Subject: Robotic mower for family gardens

Hello,

We sell garden machines through dealers, and our customers no longer want to bury a boundary wire. We need a wire-free robotic lawn mower with a camera that sees obstacles. It should keep up to 2,000 m² of lawn short, covering all of it every two days. We expect to sell 20,000 a year. It is a mid-priced product: cost matters, but so does a long life outdoors.

Gardens have slopes, and it must climb 40%. It has to pass under benches and through side gates, so please keep it within 620 mm long, 470 mm wide and 275 mm high. One person carries it by hand, so no more than 10.5 kg. The cut should be at least 160 mm wide. Owners set the cutting height from their phone, from 25 mm or lower to 50 mm or higher.

The rating plate will read 25.2 V, 60 W at the cutter, 2,850 rpm and IPX5. It lives outside all season and gets hosed down. It should mow for two and a half hours on a charge.

It must dock on our existing charging station. That has a tongue 56 mm wide and 12 mm thick, with its underside 100 mm above the ground and two contacts underneath, 24 mm apart. The station supplies 4 A.

Children and pets will be near it. It has to pass IEC 60335-2-107, and the blades must stand still within two seconds of a stop. It must stop when it is lifted, when it bumps into something and when someone hits a stop button.

Dealers will change blades and open the machine for repairs with ordinary tools.

Regards

---

**What the lawn asks for**

Area comes first. At 0.4 m/s and a 180 mm cut the mower covers 0.4 × 0.18 × 3,600 = 259 m² an hour. If a fifth is lost to overlap, 2,000 m² takes just under 10 hours of mowing, or four charges. With three recharges between them that is about 15 hours, which fits into two days. At the width limit of 470 mm I could fit a 230 mm cut, but it would meet 28% more grass per metre with the same 60 W. I stay at 180 mm and a narrower body.

The slope sets the drive. At 9.3 kg, a 40% slope pulls back with 34 N. I allow 13 N for rolling in grass. On a 96 mm wheel radius that is 47 × 0.096 / 2 = 2.3 N m per wheel.

**Two driven wheels, two casters**

Four driven wheels would grip better. But two more motors with gearboxes add 1.46 kg and their wheels about 0.6 kg. Less the casters, the mower would weigh about 11.1 kg, over the limit. So two rear wheels drive and steer, and two casters carry the nose. I set the heavy parts so that about two thirds of the weight rests on the rear axle.

Each wheel has a bought 22 W brushless motor with a 91:1 planetary gearbox, rated at 3.5 N m and 7 N m at peak. One wheel alone can push the mower up the slope for a moment (4.5 N m). The 12 mm shaft runs in 6201 and 6001 bearings behind a lip seal, because a gearbox's own output bearing should not carry a wheel whose middle lies 76 mm outside the gearbox's face.

The cutter sits between casters and rear wheels. The battery could go on top of it, but the lift already reaches 200 mm above the ground. Even lying flat, the 48 mm battery and a 3 mm lid bring that to 251 mm. That leaves 24 mm for antenna, keypad and stop button, and takes weight off the driven wheels. So the battery stands low behind the rear axle, and the height comes to 247 mm.

**Cutting without a big motor**

A rigid bar would cut, but it passes every stone's blow to the motor and to whatever it hits. I use four small blades that swing on a disc and fold back. At 2,850 rpm the tips run at 26.9 m/s. A 4.2 g blade pulls on its screw with 0.0042 × 0.072 × 298² = 27 N, so a disc of glass-filled nylon bears it (0.6 N/mm² at the insert); stones' blows are to be tested. The motor gives 0.2 N m, which is 60 W at that speed, and drives the disc directly.

The tips stay 120 mm inside each flank. A wall on the tub stands about 7 mm outside the blade circle, beside and behind it, and is open to the grass in front. This guard and the skirt's flanks end 20 mm above the ground, and the lift stops with the blades at 25 mm, the highest lower limit that the brief allows. With the edges at 25 mm and the blades at 20 mm, the blades would run 5 mm below the edges and could cut a toe or a paw.

**Changing the height inside a sealed machine**

A swinging arm is the cheap way to move the motor. With a 100 mm arm, though, 20 mm up or down tilts the disc so far that one side of the cut is 36 mm higher than the other. Instead the motor's carrier slides on two 8 mm steel rods in brass bushes. An M8 × 1.25 screw moves it, turned at 150 rpm by a worm gearmotor: 3.1 mm/s over 40 mm of travel. The thread climbs at 3.2°, well under its friction angle, so it holds its height without current. With a thread friction of 0.2, the gearmotor's 0.2 N m gives about 190 N, against 150 N that I allow for weight, bellows and dirt. Friction at the screw's thrust faces comes off that; it must be worked out, and may call for a thrust bearing.

The carrier passes through the tub's floor, so a rubber bellows closes the gap. Apart from the turning shafts, the other openings have still seals, such as O-rings at the drives, the nose and the cutter motor, and a 4 mm silicone cord under the lid, squeezed to 3 mm. A membrane vent lets the room breathe, so that cooling after a hot run does not suck water past the seals.

**One shell that feels bumps and hands**

A front bumper strip would feel only what is ahead. I float the whole outer shell on four rubber mounts. Together they give about 8 N/mm sideways, and two magnets in the tail move over three-axis Hall sensors. A shift of 1 mm, about 8 N, counts as a collision, and a rise of the tail counts as a lift. The carrying grip is part of the shell's tail, so a hand on it trips the same sensors. After 6 mm, walls under the skirt meet collars on the tub, which spares the rubber.

The caster stems slide as well as turn. Off the ground they drop 10 mm, and a magnet on each leaves its switch after 4 mm. A broken lead reads as a lift.

Two controllers can each cut the supply of all motor drivers. A separate circuit then shorts the motors and brakes them without software. Pulling out a key under the console cover makes everything dead.

**Finding the way and the dock**

Without a wire the mower needs satellite positioning. The antenna lies high under the plastic lid on an 84 × 76 mm steel ground plane. The camera looks out of the nose. Its 2.5 W module sits in a die-cast aluminium housing with fins, since plastic would hold the heat. Below it, ramped rails guide the dock's tongue between heights of 99.3 and 112 mm, and two sprung bronze leaves press on its underside.

**How it is made**

At 20,000 a year the large pieces are injection moulded. Thermoformed skins would need cheaper tools, but the bosses, ribs and stop walls would have to be glued on. Skirt and cover are ASA, which keeps its colour in the sun. Tub and lid are PP-GF30, stiff and indifferent to water. The lift pieces and caster forks are PA6-GF30, and the drive housings PBT-GF30, with bearing seats bored after moulding because drafted seats would not hold a bearing true. Blades are stamped, pins headed, and the lead screw, its nut and the cutter hub turned. Motors, battery, radio, antenna, vision module and bearings are bought.

**Leads, assembly and service**

Leads run along the tub's walls, through notched ribs at the cutter that keep them off the moving carrier. The cutter's own lead has a loop for the travel. The lid's three leads are long enough to plug in with the lid held above the tub.

Bellows and lift go into the tub first, then drives, casters, nose, battery and boards. The lid closes with 14 screws, and wheels and disc follow. The shell drops on last and is held by four screws from below. Blades change from below with one screw each. The main board is notched so that the battery lifts out past it.

**Check against the brief**

- Size: met, 555 × 423 × 247 mm of 620 × 470 × 275 mm.
- Mass: met as drawn, 9.3 of 10.5 kg, without the holding brakes.
- Cut at least 160 mm wide: met, 180 mm.
- Height 25 to 50 mm, set by phone: 25 to 65 mm by motor, provided the low guard clears bumps, which is to be tested; the bought radio module brings 4G and Bluetooth.
- Wire-free, with a camera that sees obstacles: provided; how well it sees them is to be tested.
- 2,000 m² in two days: met on paper, about 15 hours, if a charge lasts two and a half hours.
- Slope of 40%: met for torque, 2.3 of 3.5 N m. Grip needs a friction of about 0.6 at the rear wheels; wet grass is to be tested.
- 25.2 V, 60 W, 2,850 rpm: met, 0.2 N m × 298 rad/s = 60 W from a 25.2 V battery.
- Two and a half hours: to be tested. The battery holds 25.2 × 6 = 151 Wh, so the whole mower may average 60 W. If drives and electronics take 20 W, 40 W is left for the cutter, less what the holding brakes will draw. That may do for frequent light cuts, but not for long grass: the full 60 W needs 80 × 2.5 = 200 Wh, so a larger battery.
- IPX5 and IEC 60335-2-107: to be tested.
- Long life outdoors: not shown. Four charges every two days make 60 a month, so the battery's life must be worked out, and seals, bellows and gears endurance-tested.
- Blades still within two seconds: I estimate 1.5 s; to be tested.
- Stop on lift, bump and button: provided on level ground, but missed on steep slopes, where a stopped mower creeps; trip forces to be tested.
- Dock: the tongue fits with less than 1 mm of play in height, and the contacts match; docking on worn ground is to be tested.
- Ordinary tools: met, hex keys and a cross-head screwdriver for blades and opening, spanners and pliers for some repairs.
- Cost: not costed; to be priced before release.

I accept some weak spots, but not the creep on steep slopes, blades within a foot's reach or a full-speed hit, which could hurt someone. Guard and skirt flanks end only 20 mm above the ground, so whether they catch on bumps has to be tested. To let the grass in, the skirt's front edge stands up to 36.5 mm above the ground, higher than the blades at their low settings, so whether a foot or a paw can reach them from there has to be tested too; if one can, the front needs guard fingers. The 120 mm beside the blades leaves an uncut strip along walls. A full-speed hit carries ½ × 9.3 × 0.4² = 0.74 J, and the mounts take up only 0.14 J before the stops meet, so the camera has to slow the mower to 0.17 m/s first; if it can't be relied on for that, the stops must be made softer. The model has no holding brake yet: on a steep slope a stopped mower creeps slowly against its shorted motors. Before release each drive needs a brake that holds without current, which costs money and some of the 1.2 kg still free. It also draws current to stay open while mowing, and the motors stand only 40 mm apart, so its power and its space must still be checked. The mower does not charge without its key. And a battery change means taking off the shell and 14 lid screws, the price of a sealed room.

design.py (build123d, millimetres) builds the pieces and their assembly, and ends with product, the parts list, where each made piece names the folder of its shop programs. Its other words: bodies: what moves as one, the first standing still; joins: how the copies of a body hold; joints: a tree, each at 0 in the pose drawn; after: joints that move first; holds_by: the pair that keeps a setting, or hand, or load; lifted: off the floor for this move; stops: copies that meet at the end of a range; couples: gears, screws, belts and cables; rolls: how it runs on the floor; springs: their two ends; cables: drawn only; order: each copy with the way it comes from, and how far; show: about six seconds of the product at work; comes_out: pulls right out; along: threaded on before the wire is fixed; yearly: how many are made in a year; spec: the ratings, loads, sizes and flows of such a product; turn: leaves its place by turning; drives: what moves each axis; unit: two parts of one bought reducer or screw. Part 1 of 3:

FILE: design.py
import functools
import math

from build123d import *


# ---------------------------------------------------------------- sizes: the shell
SHELL_WALL = 3
SKIRT_EDGE_Z = 20
SKIRT_FOOT_Z = SKIRT_EDGE_Z - 3
# The skirt's four lines, from the nose round to the tail: bumper crease, shoulder, root of the flank, top under the cover.
SKIRT_LINES = [
    ((0, -446, 60), (0, -436, 102), (0, -421, 127), (0, -419, 186)),
    ((60, -445, 60), (56, -435, 102), (52, -420, 127), (51, -418, 184)),
    ((121, -439, 60), (113, -429, 102), (105, -414, 127), (100, -411, 178)),
    ((172, -424, 60), (160, -414, 102), (146, -401, 127), (137, -397, 164)),
    ((203, -393, 60), (187, -381, 101), (162, -373, 123), (154, -368, 152)),
    ((211, -342, 58), (198, -337, 103), (176, -335, 109), (166, -331, 140)),
    ((210, -304, 53), (200, -302, 104), (182, -303, 108), (172, -302, 136)),
    ((210, -286, 48), (201, -287, 102), (185, -287, 108), (175, -280, 141)),
    ((210, -268, 44), (208, -271, 65), (183, -268, 92), (170, -259, 160)),
    ((210, -230, 42), (209, -230, 65), (178, -230, 92), (159, -226, 187)),
    ((210, -178, 42), (209, -182, 65), (175, -186, 92), (157, -187, 198)),
    ((210, -146, 42), (209, -148, 66), (174, -162, 92), (157, -160, 201)),
    ((210, -126, 44), (208, -129, 100), (169, -150, 124), (157, -140, 204)),
    ((210, -102, 46), (207, -105, 152), (163, -123, 168), (157, -114, 208)),
    ((210, -68, 48), (206, -69, 193), (160, -82, 202), (155, -79, 213)),
    ((210, -20, 50), (206, -20, 215), (157, -24, 218), (149, -24, 222)),
    ((210, 40, 50), (206, 38, 221), (155, 32, 223), (147, 30, 227)),
    ((209, 76, 50), (205, 72, 221), (155, 61, 225), (146, 57, 229)),
    ((168, 99, 50), (165, 95, 221), (135, 79, 225), (128, 73, 231)),
    ((85, 111, 50), (84, 107, 221), (72, 92, 227), (69, 86, 233)),
    ((0, 112, 50), (0, 108, 221), (0, 94, 227), (0, 88, 233))]
SKIRT_BLENDS, BUMPER_STEP = (0, 0, 7, 4, 0, 0), 0.6
DECK_Z, DECK_SLOPE, DECK_SHARE = 226, 0.085, 0.77  # the deck under the cover: its height at y = 0, its rise and its share of the width
# The cover's crown: y, half width at the height of the cheeks' foot, top.
HOOD_ROWS = [(-470, 140, 183), (-430, 168, 195), (-385, 179, 205), (-340, 189, 212), (-290, 194, 218), (-220, 197, 226), (-100, 207, 237), (0, 215, 244), (60, 218, 249), (100, 210, 242), (130, 196, 228)]
HOOD_BASE, HOOD_LEAN, HOOD_FULLNESS = 100, 0.24, 4.2
# The cover's four lines, from the brow round to the tail: edge, crease of the bevel, rim and lip of the recess.
COVER_LINES = [
    ((0, -436, 185), (0, -426, 194), (0, -299, 216), (0, -295, 210)),
    ((48, -435, 184), (47, -426, 193), (13, -299, 216), (12, -295, 210)),
    ((99, -431, 180), (97, -422, 188), (26, -298, 216), (24, -295, 210)),
    ((138, -419, 166), (137, -410, 173), (38, -297, 216), (35, -293, 209)),
    ((161, -400, 143), (161, -391, 150), (48, -296, 216), (45, -291, 209)),
    ((176, -380, 117), (175, -371, 123), (57, -294, 216), (53, -288, 209)),
    ((180, -373, 110), (178, -367, 117), (65, -291, 216), (60, -285, 208)),
    ((183, -364, 110), (180, -360, 117), (72, -288, 215), (66, -280, 207)),
    ((189, -330, 110), (186, -330, 117), (79, -284, 215), (71, -275, 207)),
    ((192, -297, 110), (189, -300, 116), (86, -279, 215), (75, -268, 206)),
    ((192, -287, 110), (189, -293, 117), (93, -273, 214), (79, -261, 206)),
    ((190, -281, 119), (186, -289, 124), (100, -266, 214), (82, -253, 205)),
    ((181, -261, 150), (177, -269, 154), (107, -255, 215), (84, -242, 205)),
    ((168, -236, 180), (165, -239, 186), (114, -231, 217), (88, -222, 205)),
    ((166, -190, 194), (163, -191, 201), (118, -172, 222), (90, -169, 208)),
    ((165, -100, 208), (162, -100, 215), (116, -90, 229), (89, -90, 213)),
    ((163, 0, 224), (160, 0, 230), (109, 0, 237), (85, -8, 218)),
    ((161, 62, 228), (158, 60, 234), (103, 46, 241), (80, 26, 220)),
    ((141, 86, 229), (139, 83, 235), (93, 60, 242), (70, 38, 220)),
    ((76, 99, 231), (75, 96, 237), (52, 68, 245), (38, 43, 221)),
    ((0, 101, 232), (0, 98, 239), (0, 69, 246), (0, 44, 221))]
HOOD_SPANS = 4
# The nose opening, from its sill up one side: the border of its bevel on the skin, and its throat.
NOSE_LINES = [
    ((0, -449, 56), (0, 0, 80)), ((28, -449, 56), (22, 0, 80)), ((56, -448, 57), (44, 0, 80)), ((68, -444, 76), (52, 0, 90)),
    ((71, -437, 104), (53, 0, 110)), ((72, -423, 128), (54, 0, 132)), ((72, -422, 146), (55, 0, 148)), ((73, -422, 154), (66, 0, 152)),
    ((73, -421, 166), (67, 0, 165)), ((74, -421, 200), (68, 0, 198)), ((74, -421, 214), (68, 0, 210)), ((40, -421, 216), (36, 0, 212)), ((0, -421, 216), (0, 0, 212))]
THROAT_Y, THROAT_Z, THROAT_LEAN = -424, 80, 0.11
RIB_FOOT_Z, RIB_PITCH, RIB_INNER_X, RIB_HEIGHT = 132, 6, 77, 1.5
RIB_OUTER_X = (153, 150, 146, 141, 134, 124, 110, 92)
ARCH = [(-113, 0, 0), (140, 0, 0), (140, 194, 0), (30, 198, 0), (-98, 199, 96)]  # y, z, corner radius
NOTCHES = [(-160, 15), (160, 15), (151, 32), (82, 32), (78, 36.5), (-78, 36.5), (-82, 32), (-151, 32)]  # x, z
DECK_OPENING = [(-110, -290, 70), (110, -290, 70), (110, 54, 12), (70, 58, 10), (56, 70, 10), (-56, 70, 10), (-70, 58, 10), (-110, 54, 12)]
COVER_FIXINGS = [(s * x, y, z) for x, y, z in ((80, -365, 190), (133, -130, 203), (123, 22, 218)) for s in (1, -1)]
SPRUE_Y, SPRUE_HOLE = -301, 8  # a drain where the sprue is drilled out
SHELL_MAGNETS, SHELL_MAGNET_Z = [(82, 68), (-82, 68)], 223
MOUNT_X, MOUNT_FRONT_Y, MOUNT_REAR_Y = 130, -268, 56
MOUNTS = [(s * MOUNT_X, y) for y in (MOUNT_FRONT_Y, MOUNT_REAR_Y) for s in (1, -1)]
MOUNT_D, MOUNT_LENGTH, MOUNT_PLATE, MOUNT_NUT, SHELL_FLOAT, SHELL_LIFT = 15, 30, 1.5, (7, 6), 6, 3
COLLAR_D, COLLAR_H, FENDER_GAP, DRAIN_D = 22.4, 8, 4, 3  # a fender under the skirt stops against a collar round each mount's foot
GRIP_Y, GRIP_Z, GRIP_RIBS, GRIP_PITCH = 96, 196, 7, 16  # the carrying grip under the tail

# ---------------------------------------------------------------- sizes: screws in plastics
CASE_PILOT, CASE_CLEAR, CASE_BOSS = 3.1, 4.5, 8.5  # for 3.9 thread-forming screws
BOARD_PILOT, BOARD_CLEAR, BOARD_BOSS = 2.3, 3.4, 6.5  # for 2.9 thread-forming screws
MAGNET_D, MAGNET_H, PCB, BEARING_PRESS = 10, 3, 1.6, 0.08

# ---------------------------------------------------------------- sizes: the chassis
WALL = 3
TUB_SIDE, TUB_FRONT, TUB_REAR, TUB_NOSE = 105, -362, 88, 84
TUB_PLAN = [(-TUB_NOSE, TUB_FRONT, 16), (TUB_NOSE, TUB_FRONT, 16), (TUB_NOSE, -292, 24), (TUB_SIDE, -256, 24), (TUB_SIDE, TUB_REAR, 20),
            (-TUB_SIDE, TUB_REAR, 20), (-TUB_SIDE, -256, 24), (-TUB_NOSE, -292, 24)]
TUB_DRAFT, LOW_FLOOR_Z, HIGH_FLOOR_Z, RIM_Z = 1.5, 48, 84, 146
TUB_PROFILE = [(-400, HIGH_FLOOR_Z, 0), (-76, HIGH_FLOOR_Z, 20), (-42, LOW_FLOOR_Z, 20), (130, LOW_FLOOR_Z, 0), (130, 200, 0), (-400, 200, 0)]
FLANGE, SEAL_CORD, GROOVE_WIDTH, GROOVE_DEPTH = 8, 4, 5.4, 3
LID_Z = RIM_Z + GROOVE_DEPTH
LID_SCREWS = [(s * x, y) for x, y in ((42, 100), (111, 87), (117, -38), (117, -138), (117, -228), (96, -314), (70, -374)) for s in (1, -1)]
LID_TOP_Z, LID_INSET, LID_DRAFT = 210, WALL + 0.4, 2
WING = [(80, -350, 0), (134, -350, 14), (143, -282, 30), (143, -254, 13), (80, -254, 0)]
HAND_POCKET, HAND_POCKET_Z = (110, 62), 157  # in the lid's tail, for the fingers behind the grip: its width and its front
GUARD_HALF, GUARD_FRONT, GUARD_WALL = 100, -250, 3.3
BREATHER_AT, BREATHER_D = (-55, -280), 10
ELECTRODE_X, ELECTRODE_Y, ELECTRODE_PITCH, ELECTRODE_Z, ELECTRODE_D = 76, -1, 10, 211, 3
ELECTRODES, ELECTRODE_GROOVE = [(ELECTRODE_X, ELECTRODE_Y + side * ELECTRODE_PITCH / 2) for side in (1, -1)], (5.5, 0.75)
CABLE_RIB_X, CABLE_RIB_Z = 93, 124

# ---------------------------------------------------------------- sizes: wheel drives, measured outward from the middle
AXLE_Y, WHEEL_R = 8, 96
PORT_X, PORT_BORE, DRIVE_SCREW_PITCH = 118, 60.6, 62
MOTOR_X, GEARBOX_X, GEARBOX_FACE_X, GEARBOX_D, GEARBOX_PCD, DRIVE_RATIO = 20, 66, 114, 42, 50, 91
INNER_BEARING_X, OUTER_BEARING_X, LIP_SEAL_X = 118, 150, 160.5
SHAFT_X, SHAFT_END_X, SHAFT_D, SHAFT_COLLAR, SHAFT_FLATS, SHAFT_DRIVEN_FLAT, SHAFT_WHEEL_FLAT = 105, 190, 12, 16.5, 9, 11.5, 22
SHAFT_SEAT, END_PLAY, SEAT_STOCK = SHAFT_D + 0.01, 0.3, 0.4  # the shaft is m5 in its bearings
WHEEL_X, WHEEL_WIDTH, RIM_R, TREAD_R, DISH_Z, LUGS = 174, 32, 89, 92.5, 24, 20
CAP_PLAN = [(-43, -19, 8), (-18, -34, 14), (50, -47, 8), (74, 0, 50), (50, 47, 8), (-18, 34, 14), (-43, 19, 8)]
CAP_PEGS, CAP_PEG_D, CAP_PEG_LENGTH, CAP_HEIGHT, DISH_RIBS = [(-26, 0), (40, 0)], 15, 6.5, 13, 60

# ---------------------------------------------------------------- sizes: casters
CASTER_X, CASTER_Y, CASTER_R, CASTER_WIDTH, CASTER_TRAIL = 122, -335, 36, 28, 22
FORK_Z, FORK_HALF, FORK_TOP, STEM_D, CASTER_AXLE_D = 78, 19, 104, 7.9, 6
STEM_BUSH, STEM_BUSH_FLANGE, STEM_BUSH_TOP, CASTER_DROP = (8, 10, 10), (15, 1), 155, 10  # a flanged plain bush to ISO 3547: bore, outside, length
STEM_MAGNET, CLIP_GROOVE, FORK_HOLE = (8, 15, 3.5), 0.75, CASTER_AXLE_D + 0.2
STEM_GROOVES = [STEM_BUSH_TOP + CASTER_DROP - FORK_Z + k * (CLIP_GROOVE + STEM_MAGNET[2]) for k in (0, 1)]
LIFT_SWITCH_Z, LIFT_SWITCH_D, LIFT_SWITCH_HOLE, LIFT_SWITCH_REACH, LIFT_SWITCH_GROOVE = 162, 8, 8.3, 31, (11.8, 1.1)

# ---------------------------------------------------------------- sizes: cutter and lift
CUT_Y, CUT_HEIGHT, LIFT_TRAVEL, CUT_D = -190, 45, 40, 180
WELL_D, GUIDE_Z, GUIDE_PCD = 114, 114, 132
LEAD_Y, LEAD_D, LEAD_PITCH = 76, 8, 1.25
RODS, POSTS = [(36, 68), (-36, 68)], [(52, 74), (-52, 74)]
ROD_D, ROD_LENGTH, SOCKET_DEPTH, GUIDE_LENGTH, BUSH_D, BUSH_BORE, BUSH_LENGTH = 8, 80, 7, 26, 10, 8.2, 6
ROD_Z = GUIDE_Z + WALL
BRIDGE_Z = ROD_Z + ROD_LENGTH - SOCKET_DEPTH
LIFT_MOTOR_HOLES = [(x, LEAD_Y + y) for x in (-9, 24) for y in (9, -9)]
CUP_Z, CUP_D, CUTTER_PCD, HUB_PCD, HUB_Z = 24, 71, 44, 26, 10  # heights above the blades
CARRIER_TOP = BRIDGE_Z - LIFT_TRAVEL / 2 - CUT_HEIGHT
HOME_MAGNET_AT, NUT_D, NUT_LENGTH, CUTTER_LEAD_Y = (18, 103), 12, 12, 4
DISC_R, BLADE_PIVOT_R, BLADE_LENGTH, BLADE_WIDTH, BLADE_T, BLADE_HOLE, BLADE_PLAY = 78, 66, 35, 18, 1, 6.2, 0.3
BLADE_REACH = round(math.sqrt((CUT_D / 2) ** 2 - (BLADE_WIDTH / 2) ** 2) - BLADE_PIVOT_R, 1)
BLADE_BEVEL, BLADE_LAND = 22, 0.1
INSERT_HOLE, INSERT_LENGTH, INSERT_HEAD = 5.6, 7.9, (7.9, 0.9)
CUFF_R, CUFF_T, CUFF_SQUEEZE, SPIGOT_LENGTH = 52.1, 2.2, 0.3, 7  # the bellows' cuff, squeezed from both sides

# ---------------------------------------------------------------- sizes: console and stop button
TOWER_PLAN = [(-61.5, -253, 48), (61.5, -253, 48), (61.5, 23, 6), (-61.5, 23, 6)]
TOWER_Z, TOWER_KNEE_Y, CONSOLE_TILT = 222, -122, 5.7
# The console cover is hinged at its nose, and the stop button on two arms that reach forward under it: y, z and the inner face of the lugs.
CONSOLE_HINGE, STOP_HINGE = (-270, 207, 25.3), (-40, 229, 55.6)
LUG_T, LUG_PLAY, EYE_T, PIN_D, PIN_LENGTH = 5.4, 0.5, 3.6, 4, 12
CLIP_THROAT, CLIP_SLIT, CLIP_LENGTH = 3.6, 1.6, 6.5
CONSOLE_HALF, CONSOLE_NOSE, CONSOLE_TAIL, CONSOLE_WALL, CONSOLE_SWING = 66.5, 6, 253, 2.5, 136
CONSOLE_RIM, CONSOLE_CROWN, CONSOLE_CROWN_R = -11.7, (127.5, 10.5), 2000
CONSOLE_FEET, CONSOLE_PROPS, CATCH_AT, CATCH_Z, CATCH_GAP = [(46, -24), (-46, -24)], [(12, 26), (-12, 26)], (26, -30), 227, 0.4
STOP_FRONT, STOP_REAR, STOP_RIM, STOP_SILL, STOP_LIP, STOP_TOP, STOP_SWING = 23, 67.5, -11, -4.6, 10, 17.5, 4  # from its pivot
STOP_SPRINGS, STOP_MAGNET_Y, STOP_MAGNET_Z = [(30, 8), (-30, 8)], 4.5, 226
SAFETY_KEY_AT, SAFETY_KEY_D, SAFETY_KEY_DEPTH = (-32, -36), 14, 6
STOP_SPRING_D, STOP_SPRING_WIRE = 8, 0.6
STOP_SPRING_LENGTH = STOP_HINGE[1] + STOP_TOP - CONSOLE_WALL - TOWER_Z
KEYPAD_Y, KEYPAD_Z, KEY_D, SWITCH_H = -82, 212, 12, 5.1
KEYPAD_PEGS, KEYPAD_PEG_D = (37.7, -37.7), 2.2
KEYS = [(x, y) for y in (-12, 12) for x in (-24, 0, 24)]
LAMPS, LAMP_D, SOUND_PORT_D, MEMBRANE_T = (-12, 12), 4.4, 8, 0.6

# ---------------------------------------------------------------- sizes: camera and charging socket
BRACKET_Y, BRACKET_T, BRACKET_HALF, GASKET_T, GASKET_GAP = -373, 4, 62, 2, 1.3
NOSE_PORT_Z, NOSE_PORT_D = 115, 44
BRACKET_SCREWS, CAMERA_LOW_SCREWS, CAMERA_TOP_SCREWS = [(48, 97), (-48, 97)], [(56, 137), (-56, 137)], [(56, 168), (-56, 168)]
CAMERA_Z, CAMERA_W, CAMERA_H, CAMERA_DEPTH, CAMERA_WALL, CAMERA_BOARD = 151, 70, 54, 44, 2.5, 29.5
CAMERA_FLANGE = [(-41, -32, 8), (41, -32, 8), (41, -20, 3), (62, -20, 5), (62, 30, 6), (-62, 30, 6), (-62, -20, 5), (-41, -20, 3)]
CAMERA_BOSSES, CAMERA_LEAD_Z = [(28, 0), (-28, 0)], 132
WINDOW_W, GLASS_T, LENS_Y, LENS_H, LAMP_Y, LAMP_H = 50, 2, -8, 24, 12, 10
CONTACTS, CONTACT_HOLE, CONTACT_SLEEVE, TERMINAL_T = [(12, 106), (-12, 106)], 3.2, (6, 5), 0.8
CONTACT_T, CONTACT_W, CONTACT_BACK, CONTACT_FOOT, CONTACT_LEG, CONTACT_TIP, CONTACT_R, CONTACT_RISE, CONTACT_RAMP = 0.4, 10, 6, 6, 16, 9, 1.5, 10, 35
SOCKET_LENGTH, SOCKET_THROAT, RAIL_X, TONGUE_Z = 31, 22, 24, (99.3, 112)  # rails lead in the dock's tongue, 56 x 12, and hold it between these heights

# ---------------------------------------------------------------- sizes: battery and boards
PACK_Y, PACK_Z, PACK_SIZE, PACK_EAR_X, PACK_EAR_Z, PACK_EAR_T = 56, 57, (143, 48, 70), 78, 3.8, 4.2
# Each board: width, length, screw holes; and the place of its middle.
MAIN_BOARD, MAIN_AT = (186, 140, [(86, 63), (-86, 63), (0, 21), (86, -63), (0, -63), (-86, -63)]), (0, -23, 136)
BATTERY_NOTCH = (146, 16)  # in the main board's rear edge: the battery lifts out through it
KEY_BOARD, KEY_AT = (108, 130, [(side * x, y) for x, y in ((48, 52), (20, 6), (44, -26), (20, -58)) for side in (1, -1)]), (0, -56, KEYPAD_Z - PCB)
SENSOR_BOARD, SENSOR_AT, SENSOR_NOTCH = (180, 40, [(69, 10), (-69, 10)]), (0, 56, 205.5 - PCB), (122, 20)
RADIO_BOARD, RADIO_AT = (70, 44, [(x, y) for x in (30, -30) for y in (17, -17)]), (0, -316, 97)
GROUND_PLANE, GROUND_AT, GROUND_T, GROUND_HOLE = (84, 76, [(x, y) for x in (36, -36) for y in (32, -32)]), (0, -190, 195), 0.8, 8
BOARD_CORNER, BOARD_HOLE = 4, 3.2
# Sockets on the main board, from its middle.
PLUGS = {"battery": (0, 46), "left drive": (48, 46), "right drive": (-48, 46), "cutter": (-46, -61), "lift": (62, -61), "charge": (-15, 46), "camera": (-85, -30),
         "sensors": (-85, 4), "radio": (85, -30), "keypad": (85, 0)}
KEYPAD_PLUG, RAIN_PLUG, LIFT_PLUGS, SENSOR_PLUG = (0, 26), (42, 36), [(47, -6), (-47, -6)], (-72, -4)


# ---------------------------------------------------------------- features
def tan(degrees):
    return math.tan(math.radians(degrees))


def oblong(w, l, r=0, x=0, y=0):
    """The corners (x, y, radius) of a rectangle."""
    return [(x + a * w / 2, y + b * l / 2, r) for a, b in ((-1, -1), (1, -1), (1, 1), (-1, 1))]


def mirrored(corners):
    return [(-x, y, r) for x, y, r in corners[::-1]]


def sketch(corners, grow=0, plane=Plane.XY):
    """A face inside corners (x, y, radius) that run anticlockwise, grown outward by grow."""
    points, turns = [Vector(x, y) for x, y, _ in corners], []
    for k, (point, (_, _, r)) in enumerate(zip(points, corners)):
        come, go = (point - points[k - 1]).normalized(), (points[(k + 1) % len(points)] - point).normalized()
        a, b, hand = Vector(come.Y, -come.X), Vector(go.Y, -go.X), math.copysign(1, come.cross(go).Z)
        mitre = (a + b) / (1 + a.dot(b))
        radius = max(r + hand * grow, 0.3) if r else 0
        centre = point + mitre * (grow - hand * radius)
        turns.append([centre + way * hand * radius for way in (a, mitre.normalized(), b)])
    edges = []
    for k, turn in enumerate(turns):
        edges.append(Edge.make_line(turns[k - 1][2], turn[0]))
        if corners[k][2]:
            edges.append(Edge.make_three_point_arc(*turn))
    return plane * Face(Wire(edges))


def section(*points):
    """A half section (radius, height), to be revolved about z."""
    return Face(Wire.make_polygon([(r, 0, z) for r, z in points]))


def circle_of(count, diameter, start=0):
    return [(diameter / 2 * math.cos(a), diameter / 2 * math.sin(a)) for a in (math.radians(start + 360 * k / count) for k in range(count))]


def holes_of(board, at):
    return [(at[0] + x, at[1] + y) for x, y in board[2]]


class Peg(BasePartObject):
    """A boss or bore, d across at z0, that narrows by its draft towards z1."""

    def __init__(self, d, z0, z1, draft=1, mode=Mode.ADD):
        plane, h = Plane((0, 0, z0), (1, 0, 0), (0, 0, math.copysign(1, z1 - z0))), abs(z1 - z0)
        super().__init__(Solid.make_cone(d / 2, d / 2 - h * tan(draft), h, plane) if draft else Solid.make_cylinder(d / 2, h, plane), mode=mode)


class Pad(BasePartObject):
    """A sketch at z0, extruded to z1 and narrowing by its draft."""

    def __init__(self, corners, z0, z1, draft=1, grow=0, mode=Mode.ADD):
        ends = [sketch(corners, g, Plane.XY.offset(z)).outer_wire() for g, z in ((grow, z0), (grow - abs(z1 - z0) * tan(draft), z1))]
        super().__init__(Solid.make_loft(ends, ruled=True), mode=mode)


CUT, KEEP = Mode.SUBTRACT, Mode.INTERSECT
AXLES = [Pos(0, AXLE_Y, WHEEL_R) * Rot(0, 90 * side, 0) for side in (1, -1)]  # left, right; z points outward
NOSE = Pos(0, BRACKET_Y, 0) * Rot(90, 0, 0)  # z points forward, y up
DRIVE_SCREWS = [(x, y) for x, y, _ in oblong(DRIVE_SCREW_PITCH, DRIVE_SCREW_PITCH)]
CONSOLE, STOP = Pos(0, *CONSOLE_HINGE[:2]) * Rot(CONSOLE_TILT, 0, 0), Pos(0, *STOP_HINGE[:2])
LIFT_SWITCH_X = TUB_NOSE - LID_INSET + 0.2 - (LIFT_SWITCH_Z - RIM_Z + 2) * tan(LID_DRAFT)  # the lid's flank


# ---------------------------------------------------------------- sculpted skins
def blend(rows, u):
    """The point at u of the cubic B-spline that has these control rows."""
    k = min(int(u), len(rows) - 4)
    t = u - k
    shares = ((1 - t) ** 3, 3 * t ** 3 - 6 * t * t + 4, -3 * t ** 3 + 3 * t * t + 3 * t + 1, t ** 3)
    return [sum(s * row[i] for s, row in zip(shares, rows[k:k + 4])) / 6 for i in range(len(rows[0]))]


def station(lines, u):
    """Where each line of a table lies at u, counted in rows from the nose; the other side is its mirror image."""
    flip = lambda row: [(-x, y, z) for x, y, z in row]
    rows = [flip(lines[2]), flip(lines[1]), *lines, flip(lines[-2]), flip(lines[-3])]
    return [Vector(*blend(line, u + 1)) for line in zip(*rows)]


def inward(profile, u, depth):
    """The corners of the profile at u, moved in by depth square to the skin, and mitred."""
    here, before, after = profile(u), profile(u - 0.02), profile(u + 0.02)
    moved = []
    for k, point in enumerate(here):
        normals = [(after[k] - before[k]).cross(here[j + 1] - here[j]).normalized() for j in (max(k - 1, 0), min(k, len(here) - 2))]
        moved.append(point - (normals[0] + normals[1]) * (depth / (1 + normals[0].dot(normals[1]))))
    return moved


def straight(corners):
    return [list(pair) for pair in zip(corners, corners[1:])]


def rounded(corners, blends):
    """Straight pieces between the corners, and a curved one at each corner that has a blend."""
    curves, last = [], corners[0]
    for k, size in list(enumerate(blends))[1:]:
        turn = [corners[k] + (corners[j] - corners[k]) * (1.1 * size / (2 * size + (corners[j] - corners[k]).length)) for j in (k - 1, k, k + 1)] if size else [corners[k]]
        curves += [[last, turn[0]]] + [turn] * bool(size)
        last = turn[-1]
    return curves


def swept(profile, table, capped=True):
    """The solid that a profile sweeps from the nose to the tail on both sides. profile(u) is a chain of Bezier curves; flat faces cap its two ends, unless they meet."""
    def rail(u):
        on = [[(b - a) / 0.06 for a, b in zip(*curves)] for curves in zip(profile(u - 0.01), profile(u + 0.01))]
        return [[[p + way * side for p, way in zip(*curve)] for side in (-1, 0, 1)] for curve in zip(profile(u), on)]
    rails = [rail(u) for u in range(len(table))]
    nets = [[[*start[1:], *end[:2]] for start, end in zip(*pair)] for pair in straight(rails)]
    nets += [[[[Vector(-p.X, p.Y, p.Z) for p in row] for row in net] for net in span] for span in nets]
    faces = [Face.make_bezier_surface(net) for span in nets for net in span]
    if capped:
        faces += [Face(Wire([Edge.make_bezier(*(row[end] for row in span[end])) for span in nets])) for end in (0, -1)]
    return Solid(Shell(faces))


def deck_z(y):
    return DECK_Z + DECK_SLOPE * y


def skirt_corners(u):
    band, shoulder, root, top = station(SKIRT_LINES, u)
    out = Vector(band.X, (band.Y + 170) * abs((band.Y + 170) / 280) ** 3, 0).normalized()
    foot = Vector(band.X, band.Y, SKIRT_FOOT_Z) + out * (band.Z - SKIRT_FOOT_Z) * 0.03
    y = -160 + (top.Y + 160) * 0.91
    return [foot, band, shoulder, root, top, Vector(top.X * DECK_SHARE, y, deck_z(y))]


@functools.cache
def skirt_body(depth=0):
    """The skirt's skin as a solid, or the room that lies depth inside it."""
    def profile(u):
        foot, band, *wall, top, _ = inward(skirt_corners, u, depth)
        y = -160 + (top.Y + 160) * 0.91
        step = [] if depth else [inward(skirt_corners, u, BUMPER_STEP)[1] + Vector(0, 0, BUMPER_STEP)]
        return rounded([Vector(foot.X, foot.Y, SKIRT_FOOT_Z - depth), band, *step, *wall, top, Vector(top.X * DECK_SHARE, y, deck_z(y) - depth)], (0,) * len(step) + SKIRT_BLENDS)
    return swept(profile, SKIRT_LINES)


@functools.cache
def hood_row(y):
    rows = [HOOD_ROWS[0], *HOOD_ROWS, HOOD_ROWS[-1]]
    low, high = 0, len(rows) - 3
    for _ in range(36):
        low, high = (middle, high) if blend(rows, middle := (low + high) / 2)[0] < y else (low, middle)
    return blend(rows, low)[1:]


def on_hood(point, depth=0):
    """The point, moved out or in until it lies on the cover's crown, or depth under it."""
    (half, top), x, z = hood_row(point.Y), point.X, point.Z - HOOD_BASE
    for _ in range(12):
        size = (abs(x / (half - depth + HOOD_LEAN * (10 - z))) ** HOOD_FULLNESS + abs(z / (top - depth - HOOD_BASE)) ** HOOD_FULLNESS) ** (1 / HOOD_FULLNESS)
        x, z = x / size, z / size
    return Vector(x, point.Y, z + HOOD_BASE)


def cover_corners(u):
    edge, crease, rim, lip = station(COVER_LINES, u)
    crease, rim = on_hood(crease), on_hood(rim)
    return [edge, *(on_hood(crease + (rim - crease) * t) for t in (0, 0.02, 0.98, 1)), lip]


def cover_curves(u, depth=0):
    """Bevel, crown and the wall of the recess."""
    edge, crease, _, _, rim, lip = inward(cover_corners, u, depth)
    at = lambda t: on_hood(crease + (rim - crease) * t, depth)
    knots = [(at(t), (at(t + 0.01) - at(t - 0.01)) / (0.06 * HOOD_SPANS)) for t in (k / HOOD_SPANS for k in range(HOOD_SPANS + 1))]
    return [[edge, at(0)], *([a, a + go, b - come, b] for (a, go), (b, come) in straight(knots)), [at(1), lip]]


def backwards(curves):
    return [curve[::-1] for curve in curves[::-1]]


@functools.cache
def cover_body():
    def profile(u):
        outside, inside = cover_curves(u), backwards(cover_curves(u, SHELL_WALL))
        return [*outside, [outside[-1][-1], inside[0][0]], *inside, [inside[-1][-1], outside[0][0]]]
    return swept(profile, COVER_LINES, capped=False)


# ---------------------------------------------------------------- the floating shell
def nose_funnel(wall=0):
    """The bevelled nose opening, or with a wall the lump that backs it."""
    def profile(u):
        border, throat = station(NOSE_LINES, u)
        along = station(NOSE_LINES, u + 0.02)[1] - station(NOSE_LINES, u - 0.02)[1]
        out = Vector(along.Z, 0, -along.X).normalized()
        throat += out * wall * 0.5
        throat = Vector(throat.X, THROAT_Y + THROAT_LEAN * (throat.Z - THROAT_Z) + wall * 1.3, throat.Z)
        border += out * wall * 0.5 + Vector(0, wall * 0.9, 0)
        lines = [Vector(border.X, -465, border.Z) + out * 3, border, throat]
        return straight(lines if wall else [*lines, Vector(throat.X, -402, throat.Z) - out * 0.6])
    return swept(profile, NOSE_LINES)


def panel_y(x, z):
    """Where the skin of the ribbed panel lies."""
    def at(u):
        root, top = station(SKIRT_LINES, u)[2:]
        return root + (top - root) * ((z - root.Z) / (top.Z - root.Z))
    low, high = 0, 4
    for _ in range(24):
        low, high = (middle, high) if at(middle := (low + high) / 2).X < x else (low, middle)
    return at(low).Y


def nose_rib(z, outer_x):
    ribs = []
    for x in (RIB_INNER_X + (outer_x - RIB_INNER_X) * k / 6 for k in range(7)):
        y = panel_y(x, z)
        ribs.append(Wire.make_polygon([(x, y + 1.5, z - 2.2), (x, y - RIB_HEIGHT, z - 1.4), (x, y - RIB_HEIGHT, z + 0.4), (x, y + 1.5, z + 2.6)]))
    return Solid.make_loft(ribs)


MOUNT_TOP, FENDER_D = RIM_Z + MOUNT_LENGTH, COLLAR_D + 2 * SHELL_FLOAT
# Cups in the deck: x, y, floor, inner diameter, hole.
SKIRT_CUPS = [*((x, y, MOUNT_TOP + SHELL_WALL, FENDER_D, CASE_CLEAR) for x, y in MOUNTS), *((x, y, z, 10, BOARD_CLEAR) for x, y, z in COVER_FIXINGS),
              *((x, y, SHELL_MAGNET_Z, MAGNET_D + 0.1, 0) for x, y in SHELL_MAGNETS)]


@functools.cache
def skirt_outside():
    with BuildPart() as outside:
        add(skirt_body())
        add(nose_funnel(), mode=CUT)
        ribs = [nose_rib(RIB_FOOT_Z + k * RIB_PITCH, x) for k, x in enumerate(RIB_OUTER_X)]
        add([*ribs, *(rib.mirror(Plane.YZ) for rib in ribs)])
        Pad(DECK_OPENING, 185, 250, draft=-1, mode=CUT)
        add([Pos(x, y) * Peg(d, z, 250, draft=-1, mode=Mode.PRIVATE) for x, y, z, d, _ in SKIRT_CUPS], mode=CUT)
        add([Pos(x, y) * Peg(hole, z - 5, z + 1, draft=0, mode=Mode.PRIVATE) for x, y, z, _, hole in SKIRT_CUPS if hole], mode=CUT)
        with Locations(*((x - math.copysign(MOUNT_D - DRAIN_D, x), y) for x, y in MOUNTS)):
            Peg(DRAIN_D, MOUNT_TOP - 2, MOUNT_TOP + SHELL_WALL + 1, draft=0, mode=CUT)
    return outside.part


def fender(x, y):
    """The wall of a mount's cup runs on down, on the outer side, and meets the tub's collar at the end of the float.."""
    with BuildPart(mode=Mode.PRIVATE) as wall:
        with Locations((x, y)):
            Peg(FENDER_D + 4.8, MOUNT_TOP + 1, RIM_Z + FENDER_GAP, draft=0.5)
            Peg(FENDER_D - 0.5, MOUNT_TOP + 1, RIM_Z + FENDER_GAP, draft=-0.5, mode=CUT)
            Pad(oblong(30, 50, x=math.copysign(15 - SHELL_FLOAT, x)), MOUNT_TOP + 1, RIM_Z, mode=KEEP)
    return wall.part


@functools.cache
def skirt_inside():
    """The room under the skirt, with all that lies below its lower edge."""
    with BuildPart() as inside:
        add(skirt_body(SHELL_WALL))
        add(nose_funnel(SHELL_WALL), mode=CUT)
        Pad(oblong(520, 680, y=-180), -20, SKIRT_EDGE_Z, draft=0)
        extrude(sketch(ARCH, plane=Plane.YZ), 260, both=True)
        extrude(sketch([(x, z, 0) for x, z in NOTCHES], plane=Plane.XZ.offset(405)), 115)
        add([Pos(x, y) * Peg(d + 5, z - SHELL_WALL, 250, draft=-1, mode=Mode.PRIVATE) for x, y, z, d, _ in SKIRT_CUPS], mode=CUT)
        add([fender(x, y) for x, y in MOUNTS], mode=CUT)
        # the grip: a second wall, ribbed to the tail
        Pad(oblong((GRIP_RIBS - 1) * GRIP_PITCH + 4, 2.6, y=GRIP_Y), DECK_Z, GRIP_Z, draft=0.6, mode=CUT)
        with GridLocations(GRIP_PITCH, 1, GRIP_RIBS, 1):
            Pad(oblong(2.2, 11, y=GRIP_Y + 5.5), DECK_Z, GRIP_Z, draft=0.6, mode=CUT)
    return inside.part


def make_skirt():
    with BuildPart() as skirt:
        add(skirt_outside())
        add(skirt_inside(), mode=CUT)
        with Locations((0, SPRUE_Y, deck_z(SPRUE_Y))):
            Cylinder(SPRUE_HOLE / 2, 4 * SHELL_WALL, mode=CUT)
    return skirt.part


def cover_bosses():
    """Screw bosses that hang from the cover into the skirt's cups."""
    bosses = []
    for x, y, z in COVER_FIXINGS:
        point = Vector(x, y, z + 15)
        for _ in range(20):
            point = Vector(x, y, on_hood(point).Z)
        slope = on_hood(point + Vector(1, 0, 0)) - on_hood(point - Vector(1, 0, 0)), on_hood(point + Vector(0, 1, 0)) - on_hood(point - Vector(0, 1, 0))
        roof = Plane(point, z_dir=slope[0].cross(slope[1])).offset(-SHELL_WALL / 2)
        with BuildPart(mode=Mode.PRIVATE) as boss:
            with Locations((x, y)):
                Peg(BOARD_BOSS, z, z + 40, draft=-0.6)
                Peg(BOARD_PILOT, z, point.Z - SHELL_WALL, draft=0.6, mode=CUT)
            split(bisect_by=roof, keep=Keep.BOTTOM)
        bosses.append(boss.part)
    return bosses


def make_top_cover():
    with BuildPart() as cover:
        add(cover_body())
        add(cover_bosses())
    return cover.part


def make_shell_mount():
    """The rubber of a bobbin mount, bonded to a plate at each end: about 2 N/mm across and 14 N/mm along.."""
    r, (nut, depth) = MOUNT_D / 2, MOUNT_NUT
    half = [(0, depth + MOUNT_PLATE), (nut / 2, depth + MOUNT_PLATE), (nut / 2, MOUNT_PLATE), (r, MOUNT_PLATE)]
    with BuildPart() as mount:
        revolve(section(*half, *((x, MOUNT_LENGTH - z) for x, z in half[::-1])), Axis.Z)
    return mount.part


def make_mount_plate():
    nut, depth = MOUNT_NUT
    with BuildPart() as plate:
        Peg(MOUNT_D, 0, MOUNT_PLATE, draft=0)
        Peg(nut, MOUNT_PLATE, depth + MOUNT_PLATE, draft=0)
        Peg(4, 0, depth, draft=0, mode=CUT)
    return plate.part


# ---------------------------------------------------------------- the chassis
def tub_form(inset):
    with BuildPart() as form:
        Pad(TUB_PLAN, RIM_Z, LOW_FLOOR_Z - 5, draft=TUB_DRAFT, grow=-inset)
        extrude(sketch(TUB_PROFILE, -inset, Plane.YZ), 150, both=True, mode=KEEP)
        floor = [face for face in form.faces() if face.normal_at().Z < -0.3]
        fillet(Shell(floor).edges().filter_by(lambda edge: abs(edge.center().X) > 1 or not -100 < edge.center().Y < 0), 8 - inset)
    return form.part


def blade_guard():
    """A wall beside and behind the blades, as low as the skirt; it is open to the grass in front."""
    plan = lambda front: [(-GUARD_HALF, front, 0), (GUARD_HALF, front, 0), (GUARD_HALF, CUT_Y + GUARD_HALF, GUARD_HALF - 4), (-GUARD_HALF, CUT_Y + GUARD_HALF, GUARD_HALF - 4)]
    with BuildPart(mode=Mode.PRIVATE) as guard:
        Pad(plan(GUARD_FRONT), HIGH_FLOOR_Z + WALL, SKIRT_EDGE_Z, draft=0.5)
        Pad(plan(GUARD_FRONT - 10), HIGH_FLOOR_Z + WALL, SKIRT_EDGE_Z, draft=-0.5, grow=-GUARD_WALL, mode=CUT)
    return guard.part


def make_tub():
    flange_z, floor_z = RIM_Z - WALL, HIGH_FLOOR_Z + WALL
    tower_foot, tower_top, (_, bush_d, bush_length) = FORK_TOP + STEM_BUSH_FLANGE[1], STEM_BUSH_TOP - STEM_BUSH_FLANGE[1], STEM_BUSH
    casters = [(CASTER_X, CASTER_Y), (-CASTER_X, CASTER_Y)]
    with BuildPart() as tub:
        add(tub_form(0))
        add(blade_guard())
        # flange, seal groove and the lid's bosses
        Pad(TUB_PLAN, flange_z, LID_Z, grow=FLANGE)
        with Locations(*LID_SCREWS):
            Pad(oblong(13, 13, 6), flange_z, RIM_Z)
            Peg(CASE_BOSS + 0.5, flange_z, LID_Z)
            Peg(CASE_BOSS + 0.5, flange_z, LID_Z - 14.5)
        # wings for the casters and the front mounts, lugs for the rear mounts
        for side, wing in ((1, WING), (-1, mirrored(WING))):
            Pad(wing, flange_z, RIM_Z)
            Pad(oblong(43, 28, 13, side * (MOUNT_X - 8.5), MOUNT_REAR_Y), flange_z, RIM_Z)
            for y, reach, low in (*((CASTER_Y + k * 6.2, CASTER_X - 2, 112) for k in (1, -1)), *((y + k * 8, MOUNT_X + 6, 128) for y in (MOUNT_FRONT_Y, MOUNT_REAR_Y) for k in (1, -1))):
                Pad(oblong(reach - 76, 2.4, 0, side * (reach + 76) / 2, y), flange_z, low, draft=0.6)
            Pad(oblong(2.4, MOUNT_FRONT_Y - 8 - CASTER_Y, 0, side * CASTER_X, (MOUNT_FRONT_Y - 8 + CASTER_Y) / 2), flange_z, 129, draft=0.6)
        with Locations(*casters):
            Peg(bush_d + 6.4, flange_z, tower_foot, draft=0.6)
            Peg(bush_d + 6, RIM_Z, tower_top)
        with Locations(*MOUNTS):
            Peg(COLLAR_D, RIM_Z + FENDER_GAP, RIM_Z + COLLAR_H, draft=0.5)
            Peg(COLLAR_D, RIM_Z + FENDER_GAP, RIM_Z, draft=-0.5)
            Peg(MOUNT_D + 0.8, RIM_Z, RIM_Z + COLLAR_H, draft=-10, mode=CUT)
        # ports and bosses for the drives and the nose bracket
        with Locations(*AXLES):
            Peg(68, PORT_X, TUB_SIDE - 10, draft=-0.6)
            with Locations(*DRIVE_SCREWS):
                Peg(CASE_BOSS, PORT_X, TUB_SIDE - 10, draft=-1)
        with Locations(NOSE):
            with Locations((0, NOSE_PORT_Z)):
                Peg(NOSE_PORT_D + 7.6, 0, -20, draft=-0.6)
            with Locations(*BRACKET_SCREWS, *CAMERA_LOW_SCREWS):
                Peg(CASE_BOSS, 0, -20, draft=-1)
        add(tub_form(WALL), mode=CUT)
        Pad(TUB_PLAN, RIM_Z, LID_Z, draft=-TUB_DRAFT, grow=-WALL, mode=CUT)
        add(Pad(TUB_PLAN, RIM_Z, LID_Z, draft=-1, grow=GROOVE_WIDTH, mode=Mode.PRIVATE) - Pad(TUB_PLAN, RIM_Z, LID_Z, mode=Mode.PRIVATE), mode=CUT)
        # the cutter's well
        with Locations((0, CUT_Y)):
            Peg(WELL_D, GUIDE_Z - 1.6, floor_z - 1, draft=-1)
            Peg(WELL_D - 2 * WALL, GUIDE_Z - 1.6, HIGH_FLOOR_Z - 1, draft=-1, mode=CUT)
            with PolarLocations(GUIDE_PCD / 2, 4, 45):
                Peg(CASE_BOSS - 0.5, GUIDE_Z, floor_z - 1, draft=-0.6)
                Pad(oblong(8, 2, x=-6.5), floor_z - 1, GUIDE_Z - 6, draft=0.6)
                Peg(CASE_PILOT, GUIDE_Z, GUIDE_Z - 12, draft=0.6, mode=CUT)
                Peg(4, HIGH_FLOOR_Z - 1, GUIDE_Z - 14.5, draft=1, mode=CUT)
        # ribs across the floor
        for y, z in ((-262, floor_z), (-14, LOW_FLOOR_Z + WALL), (24, LOW_FLOOR_Z + WALL)):
            Pad(oblong(176, 2, y=y), z - 1, z + 7, draft=0.6)
        # notched ribs that hold the cables clear of the lift
        with BuildPart():
            with Locations((CABLE_RIB_X + 2, CUT_Y), (-CABLE_RIB_X - 2, CUT_Y)):
                Pad(oblong(20, 2), CABLE_RIB_Z + 16, floor_z - 1, draft=-0.6)
            with Locations((CABLE_RIB_X, CUT_Y), (-CABLE_RIB_X, CUT_Y)):
                Pad(oblong(6, 8), CABLE_RIB_Z, CABLE_RIB_Z + 16, draft=-1, mode=CUT)
            add(tub_form(WALL / 2), mode=KEEP)
        # hollow towers for the main board, bosses for the battery and the radio
        towers = holes_of(MAIN_BOARD, MAIN_AT)
        for x, y in towers:
            foot = HIGH_FLOOR_Z if y < -50 else LOW_FLOOR_Z
            with Locations((x, y)):
                Peg(11, MAIN_AT[2] - 10, foot + 1, draft=-1.5)
                Peg(6, MAIN_AT[2] - 12.5, foot - 4, draft=-1.5, mode=CUT)
        with Locations(*towers):
            Peg(BOARD_BOSS, MAIN_AT[2], MAIN_AT[2] - 10, draft=-1)
            Peg(BOARD_PILOT, MAIN_AT[2], MAIN_AT[2] - 10, draft=0.6, mode=CUT)
        with Locations((PACK_EAR_X - 9, PACK_Y), (9 - PACK_EAR_X, PACK_Y)):
            Pad(oblong(2, 36), PACK_Z, LOW_FLOOR_Z + 1, draft=-0.6)
        with Locations((PACK_EAR_X, PACK_Y), (-PACK_EAR_X, PACK_Y)):
            Peg(CASE_BOSS, PACK_Z + PACK_EAR_Z, LOW_FLOOR_Z + 1, draft=-1)
            Peg(CASE_PILOT, PACK_Z + PACK_EAR_Z, LOW_FLOOR_Z + 2.5, draft=0.6, mode=CUT)
        with Locations(*holes_of(RADIO_BOARD, RADIO_AT)):
            Peg(BOARD_BOSS, RADIO_AT[2], floor_z - 1, draft=-1)
            Peg(BOARD_PILOT, RADIO_AT[2], floor_z, draft=0.6, mode=CUT)
        # holes
        with Locations(*LID_SCREWS):
            Peg(CASE_PILOT, LID_Z, LID_Z - 12, draft=0.6, mode=CUT)
        with Locations(*MOUNTS):
            Peg(CASE_CLEAR, RIM_Z, flange_z, draft=0, mode=CUT)
        with Locations(BREATHER_AT):
            Peg(BREATHER_D, floor_z, HIGH_FLOOR_Z, draft=0, mode=CUT)
        with Locations(*casters):
            Peg(bush_d - BEARING_PRESS, tower_top, tower_top - bush_length, draft=0, mode=CUT)
            Peg(bush_d - BEARING_PRESS, tower_foot, tower_foot + bush_length, draft=0, mode=CUT)
            Peg(bush_d - 0.4, tower_top, tower_foot, draft=0.6, mode=CUT)
        with Locations(*AXLES):
            Peg(PORT_BORE, PORT_X, TUB_SIDE - 8, draft=0.6, mode=CUT)
            with Locations(*DRIVE_SCREWS):
                Peg(CASE_PILOT, PORT_X, PORT_X - 13, draft=0.6, mode=CUT)
        with Locations(NOSE):
            with Locations((0, NOSE_PORT_Z)):
                Peg(NOSE_PORT_D, 0, -17, draft=0.6, mode=CUT)
            with Locations(*BRACKET_SCREWS, *CAMERA_LOW_SCREWS):
                Peg(CASE_PILOT, 0, -12, draft=0.6, mode=CUT)
    return tub.part


def make_main_seal():
    path = sketch(TUB_PLAN, GROOVE_WIDTH / 2).outer_wire()
    with BuildPart() as seal:
        edge = path.edges()[0]
        with BuildSketch(Plane(edge @ 0, z_dir=edge % 0)):
            Circle(SEAL_CORD / 2)
        sweep(path=path)
    return seal.part


def lid_form(inset):
    """The lid's sloping deck with the console's tower."""
    with BuildPart() as deck:
        Pad(TUB_PLAN, RIM_Z - 2, 230, draft=LID_DRAFT, grow=-LID_INSET - inset + 0.2)
        split(bisect_by=Plane((0, 0, LID_TOP_Z - inset), z_dir=(0, -DECK_SLOPE, 1)), keep=Keep.BOTTOM)
        fillet(deck.faces().sort_by(Axis.Z)[-1].edges(), 7 - inset)
        Pad(oblong(HAND_POCKET[0] - 3, 60, 10, y=HAND_POCKET[1] + 31.5), HAND_POCKET_Z - inset, 230, draft=-1.5, grow=inset, mode=CUT)
    with BuildPart() as tower:
        Pad(TOWER_PLAN, TOWER_Z - inset, 178, draft=-1.5, grow=-inset)
        split(bisect_by=Plane((0, TOWER_KNEE_Y, TOWER_Z - inset), z_dir=(0, -tan(CONSOLE_TILT), 1)), keep=Keep.BOTTOM)
    return deck.part + tower.part


def lid_ceiling(y, tower=True):
    """The height of the middle of the lid's roof."""
    return (TOWER_Z + min(y - TOWER_KNEE_Y, 0) * tan(CONSOLE_TILT) if tower else LID_TOP_Z + DECK_SLOPE * y) - WALL / 2

def make_lid():
    with BuildPart() as lid:
        add(lid_form(0))
        split(bisect_by=Plane.XY.offset(LID_Z), keep=Keep.TOP)
        Pad(TUB_PLAN, LID_Z, LID_Z + WALL, grow=FLANGE)
        Pad(TUB_PLAN, LID_Z, RIM_Z - 1, draft=3, grow=-LID_INSET)
        with Locations(*LID_SCREWS):
            Pad(oblong(13, 13, 6), LID_Z, LID_Z + WALL)
            Peg(CASE_CLEAR, LID_Z, LID_Z + WALL, draft=0, mode=CUT)
        add(lid_form(WALL), mode=CUT)
        # bosses for the keypad board, the sensor board and the ground plane
        for board, at, thickness, tower in ((KEY_BOARD, KEY_AT, PCB, True), (SENSOR_BOARD, SENSOR_AT, PCB, False), (GROUND_PLANE, GROUND_AT, GROUND_T, True)):
            for x, y in holes_of(board, at):
                with Locations((x, y)):
                    Peg(BOARD_BOSS, at[2] + thickness, lid_ceiling(y, tower), draft=-1)
                    Peg(BOARD_PILOT, at[2] + thickness, max(at[2] + 10.1, lid_ceiling(y, tower) - 1.5), draft=0.6, mode=CUT)
        with Locations(*((x, KEYPAD_Y + y) for x, y in KEYS)):
            Peg(KEY_D + 0.8, TOWER_Z, TOWER_Z - WALL, draft=0, mode=CUT)
        for x, d in (*((x, LAMP_D + 0.8) for x in LAMPS), (0, SOUND_PORT_D)):
            with Locations((x, KEYPAD_Y)):
                Peg(d, TOWER_Z, TOWER_Z - WALL, draft=0, mode=CUT)
        # the safety key's blind pocket, and the boss of the screw that the cover's magnet holds to
        with Locations(SAFETY_KEY_AT):
            Peg(SAFETY_KEY_D + 5, TOWER_Z - WALL, TOWER_Z - SAFETY_KEY_DEPTH - 2)
            Peg(SAFETY_KEY_D + 0.5, TOWER_Z, TOWER_Z - SAFETY_KEY_DEPTH, mode=CUT)
        with Locations(CATCH_AT):
            Peg(CASE_BOSS, TOWER_Z, CATCH_Z)
            Peg(CASE_BOSS, TOWER_Z - WALL, CATCH_Z - 12.5)
            Peg(CASE_PILOT, CATCH_Z, CATCH_Z - 10.5, draft=0.6, mode=CUT)
        with Locations(*(Pos(side * LIFT_SWITCH_X, CASTER_Y, LIFT_SWITCH_Z) * Rot(0, 90, 0) for side in (1, -1))):
            Cylinder(LIFT_SWITCH_HOLE / 2, 4 * WALL, mode=CUT)
        # a drop of rain on this pad bridges the electrodes' heads
        Pad(oblong(9, ELECTRODE_PITCH + 9, 4.4, ELECTRODE_X, ELECTRODE_Y), ELECTRODE_Z, ELECTRODE_Z - 2.5, draft=-1)
        with Locations(*ELECTRODES):
            Peg(BOARD_BOSS, ELECTRODE_Z - 8, ELECTRODE_Z - 2.5, draft=-1)
            Peg(ELECTRODE_D, ELECTRODE_Z, ELECTRODE_Z - 8, draft=0, mode=CUT)
            Peg(ELECTRODE_GROOVE[0], ELECTRODE_Z, ELECTRODE_Z - ELECTRODE_GROOVE[1], draft=0, mode=CUT)  # for O-ring 3 x 1
        with Locations(*STOP_SPRINGS):
            Peg(6.2, TOWER_Z, TOWER_Z + 3)
            Peg(3.4, TOWER_Z + 3, TOWER_Z, mode=CUT)
        # hinge lugs of the console cover and the stop button
        for (y, z, x), foot in ((CONSOLE_HINGE, lid_ceiling(CONSOLE_HINGE[0], False)), (STOP_HINGE, TOWER_Z)):
            for side in (1, -1):
                with BuildPart():
                    extrude(sketch([(y - 5, foot, 0), (y + 5, foot, 0), (y + 4, z + 4, 3.9), (y - 4, z + 4, 3.9)], plane=Plane.YZ), 70 * side)
                    Pad(oblong(LUG_T, 20, 0, side * (x + LUG_T / 2), y), foot, z + 5, draft=0.6, mode=KEEP)
                    with Locations(Pos(0, y, z) * Rot(0, 90, 0)):
                        Cylinder(PIN_D / 2, 140, mode=CUT)
    return lid.part


def make_lift_switch():
    """A potted Hall switch with a threaded stem, sealed by an O-ring under its head."""
    with BuildPart() as switch:
        with BuildSketch():
            RegularPolygon(7, 6, major_radius=False, rotation=30)
        extrude(amount=4)
        Peg(LIFT_SWITCH_GROOVE[0], 0, LIFT_SWITCH_GROOVE[1], draft=0, mode=CUT)
        Peg(LIFT_SWITCH_D, -12, LIFT_SWITCH_REACH, draft=0)
    return switch.part


ELECTRODE_OUTLINE = [(0, 1.3), (3.1, 1.3), (3.5, 0.9), (3.5, 0), (ELECTRODE_D / 2 + 0.015, 0), (ELECTRODE_D / 2 + 0.015, -12.6), (ELECTRODE_D / 2 - 0.3, -13), (0, -13)]


def make_rain_electrode():
    with BuildPart() as electrode:
        revolve(section(*ELECTRODE_OUTLINE), Axis.Z)
    return electrode.part


# ---------------------------------------------------------------- console
CONSOLE_END = Plane((0, CONSOLE_TAIL, 0), z_dir=(0, 1, -0.07))
CONSOLE_EAR_X, STOP_ARM_X = CONSOLE_HINGE[2] + LUG_T + LUG_PLAY + EYE_T / 2, STOP_HINGE[2] - LUG_PLAY - EYE_T / 2
CATCH_MAGNET = Pos((CONSOLE.inverse() * Pos(*CATCH_AT, CATCH_Z + 0.83 * 3.9 + CATCH_GAP)).position)  # over the screw's head, in the cover's frame


def console_form(inset):
    """In the cover's own frame: the hinge is the x axis."""
    half, (crown_y, crown_z) = CONSOLE_HALF, CONSOLE_CROWN
    with BuildPart() as form:
        Pad([(-half, CONSOLE_NOSE, 53), (half, CONSOLE_NOSE, 53), (half, CONSOLE_TAIL + 30, 0), (-half, CONSOLE_TAIL + 30, 0)], CONSOLE_RIM - inset, 20, draft=1.5, grow=-inset)
        with Locations((0, crown_y, crown_z - CONSOLE_CROWN_R)):
            Cylinder(CONSOLE_CROWN_R - inset, 150, rotation=(0, 90, 0), mode=KEEP)
        top = form.faces().sort_by(Axis.Z)[-1]
        chamfer(top.edges().sort_by(Axis.Y)[:-1], 4 - inset * 0.6)
    return form.part


def hinge_clip():
    """The cover's eyes are clips. Open, it leans on the top cover, and about 8 N more at its end lever it off the pins.."""
    with BuildSketch(Plane.YZ) as clip:
        Circle(PIN_D / 2 + 0.1)
        Rectangle(CLIP_THROAT, 5, align=(Align.CENTER, Align.MIN))
        SlotCenterPoint((0, -CLIP_LENGTH / 2), (0, 0), CLIP_SLIT)
    return clip.sketch


def make_console_cover():
    roof, seat = CONSOLE_CROWN[1] - 4.2, CATCH_MAGNET.position.Z
    with BuildPart() as cover:
        add(console_form(0))
        with Locations((CONSOLE_EAR_X, 0), (-CONSOLE_EAR_X, 0)):
            Pad(oblong(EYE_T, 17, 1, y=3.8), CONSOLE_RIM, 3.2, draft=0.6)
        add(console_form(CONSOLE_WALL), mode=CUT)
        split(bisect_by=CONSOLE_END, keep=Keep.BOTTOM)
        # feet that rest on the tower, props that take a push on the nose off the clips, and the boss for the catch's magnet
        with BuildPart():
            for x, y in CONSOLE_FEET:
                Pad(oblong(1.8, 8, 0, x, (CONSOLE.inverse() * Pos(x, y, TOWER_Z)).position.Y), roof, CONSOLE_RIM, draft=0.5)
            with Locations(CONSOLE.inverse()):
                Pad(TOWER_PLAN, TOWER_Z, TOWER_Z - 10, draft=0, mode=CUT)
        with Locations(*CONSOLE_PROPS):
            Pad(oblong(1.8, 8), roof, (CONSOLE.inverse() * Pos(0, TOWER_KNEE_Y, TOWER_Z)).position.Z + 0.3, draft=0.5)
        with Locations((CATCH_MAGNET.position.X, CATCH_MAGNET.position.Y)):
            Peg(MAGNET_D + 3, seat, roof, draft=-0.6)
            Peg(MAGNET_D + 0.1, seat, seat + MAGNET_H, draft=0, mode=CUT)
            Peg(MAGNET_D - 1.5, seat, roof - 1, draft=0.6, mode=CUT)
        extrude(hinge_clip(), 70, both=True, mode=CUT)
    return cover.part


def stop_form(inset):
    """A bar with a low lip in front, level with the console cover."""
    levels = ((STOP_RIM - inset, CONSOLE_HALF + 0.3, 0, 0), (6 - inset * 0.45, CONSOLE_HALF - 0.2, 0.4, 0.5), (STOP_TOP - inset, 53 + inset * 0.55, 0.7, 4 - inset * 0.3))
    plan = lambda half, front, rear: [(-half, STOP_FRONT + front, 6), (half, STOP_FRONT + front, 6), (half, STOP_REAR - rear, 6), (-half, STOP_REAR - rear, 6)]
    step = [(10, STOP_LIP, 0), (STOP_FRONT + 8, STOP_LIP, 2), (STOP_FRONT + 11.5, STOP_TOP - 1, 4), (STOP_FRONT + 21, STOP_TOP + 1.5, 0), (STOP_FRONT + 21, 30, 0), (10, 30, 0)]
    with BuildPart() as form:
        loft([sketch(plan(*sizes), -inset, Plane.XY.offset(z)) for z, *sizes in levels], ruled=True)
        fillet(form.faces().sort_by(Axis.Z)[-1].edges(), 3.5 - inset)
        extrude(sketch(step, inset, Plane.YZ), 80, both=True, mode=CUT)
    return form.part


def stop_notch():
    """The room over the tower, under the front wall and the arms."""
    return Pad(oblong(126, STOP_FRONT + 28, y=STOP_FRONT / 2 - 6), STOP_RIM - 1, STOP_SILL, draft=3, mode=Mode.PRIVATE)


def make_stop_button():
    """In its own frame: the pivot is the x axis, 35 ahead of the face, so that 4 to 11 N work it wherever it is struck."""
    ceiling, tower, seat = STOP_TOP - CONSOLE_WALL + 1, TOWER_Z - STOP_HINGE[1], STOP_MAGNET_Z - STOP_HINGE[1]
    arms = (STOP_ARM_X, 0), (-STOP_ARM_X, 0)
    with BuildPart() as button:
        add(stop_form(0))
        add(stop_form(CONSOLE_WALL), mode=CUT)
        add(stop_notch(), mode=CUT)
        # arms, with heels that stop it going up
        with BuildPart():
            with Locations(*arms):
                Pad(oblong(EYE_T, STOP_FRONT + 16, y=STOP_FRONT / 2 - 6), STOP_SILL, 5, draft=0.6)
            extrude(sketch([(-16, STOP_RIM, 0), (30, STOP_RIM, 0), (30, 4.2, 0), (-4, 4.2, 6), (-16, -1, 0)], plane=Plane.YZ), 70, both=True, mode=KEEP)
        with Locations(*arms):
            Pad(oblong(EYE_T - 0.4, 3, y=-12), STOP_SILL, tower)
        # ribs that land on the tower at the end of the stroke
        with BuildPart():
            with Locations(*arms):
                Pad(oblong(2, STOP_REAR - STOP_FRONT, y=(STOP_FRONT + STOP_REAR) / 2), ceiling, STOP_SILL, draft=0.5)
            add(stop_form(CONSOLE_WALL / 2), mode=KEEP)
            with Locations(Rot(STOP_SWING, 0, 0)):
                Pad(oblong(140, 160), tower, tower - 10, draft=0, mode=CUT)
        with Locations(*((x, y - STOP_HINGE[0]) for x, y in STOP_SPRINGS)):
            Peg(6.2, ceiling, ceiling - 7)
            Peg(3.4, ceiling - 7, ceiling - 1, mode=CUT)
        with Locations((0, STOP_MAGNET_Y - STOP_HINGE[0])):
            Peg(MAGNET_D + 3, seat, ceiling, draft=-0.6)
            Peg(MAGNET_D - 1.5, seat, ceiling - 1, draft=0.6, mode=CUT)
            Peg(MAGNET_D + 0.1, seat, seat + MAGNET_H, draft=0, mode=CUT)
        Cylinder(PIN_D / 2 + 0.1, 140, rotation=(0, 90, 0), mode=CUT)
    return button.part


def make_safety_key():
    """Its magnet closes the reed switch of the battery's main switch."""
    end = 0.2 - SAFETY_KEY_DEPTH
    with BuildPart() as key:
        Peg(SAFETY_KEY_D + 6, 0, 2)
        Pad(oblong(SAFETY_KEY_D + 4, 2.4, 1), 2, 11.5)
        Peg(SAFETY_KEY_D, 0, end)
        Peg(MAGNET_D + 0.1, end, end + MAGNET_H, draft=0, mode=CUT)
        Peg(MAGNET_D - 1.5, end, 0, mode=CUT)
    return key.part
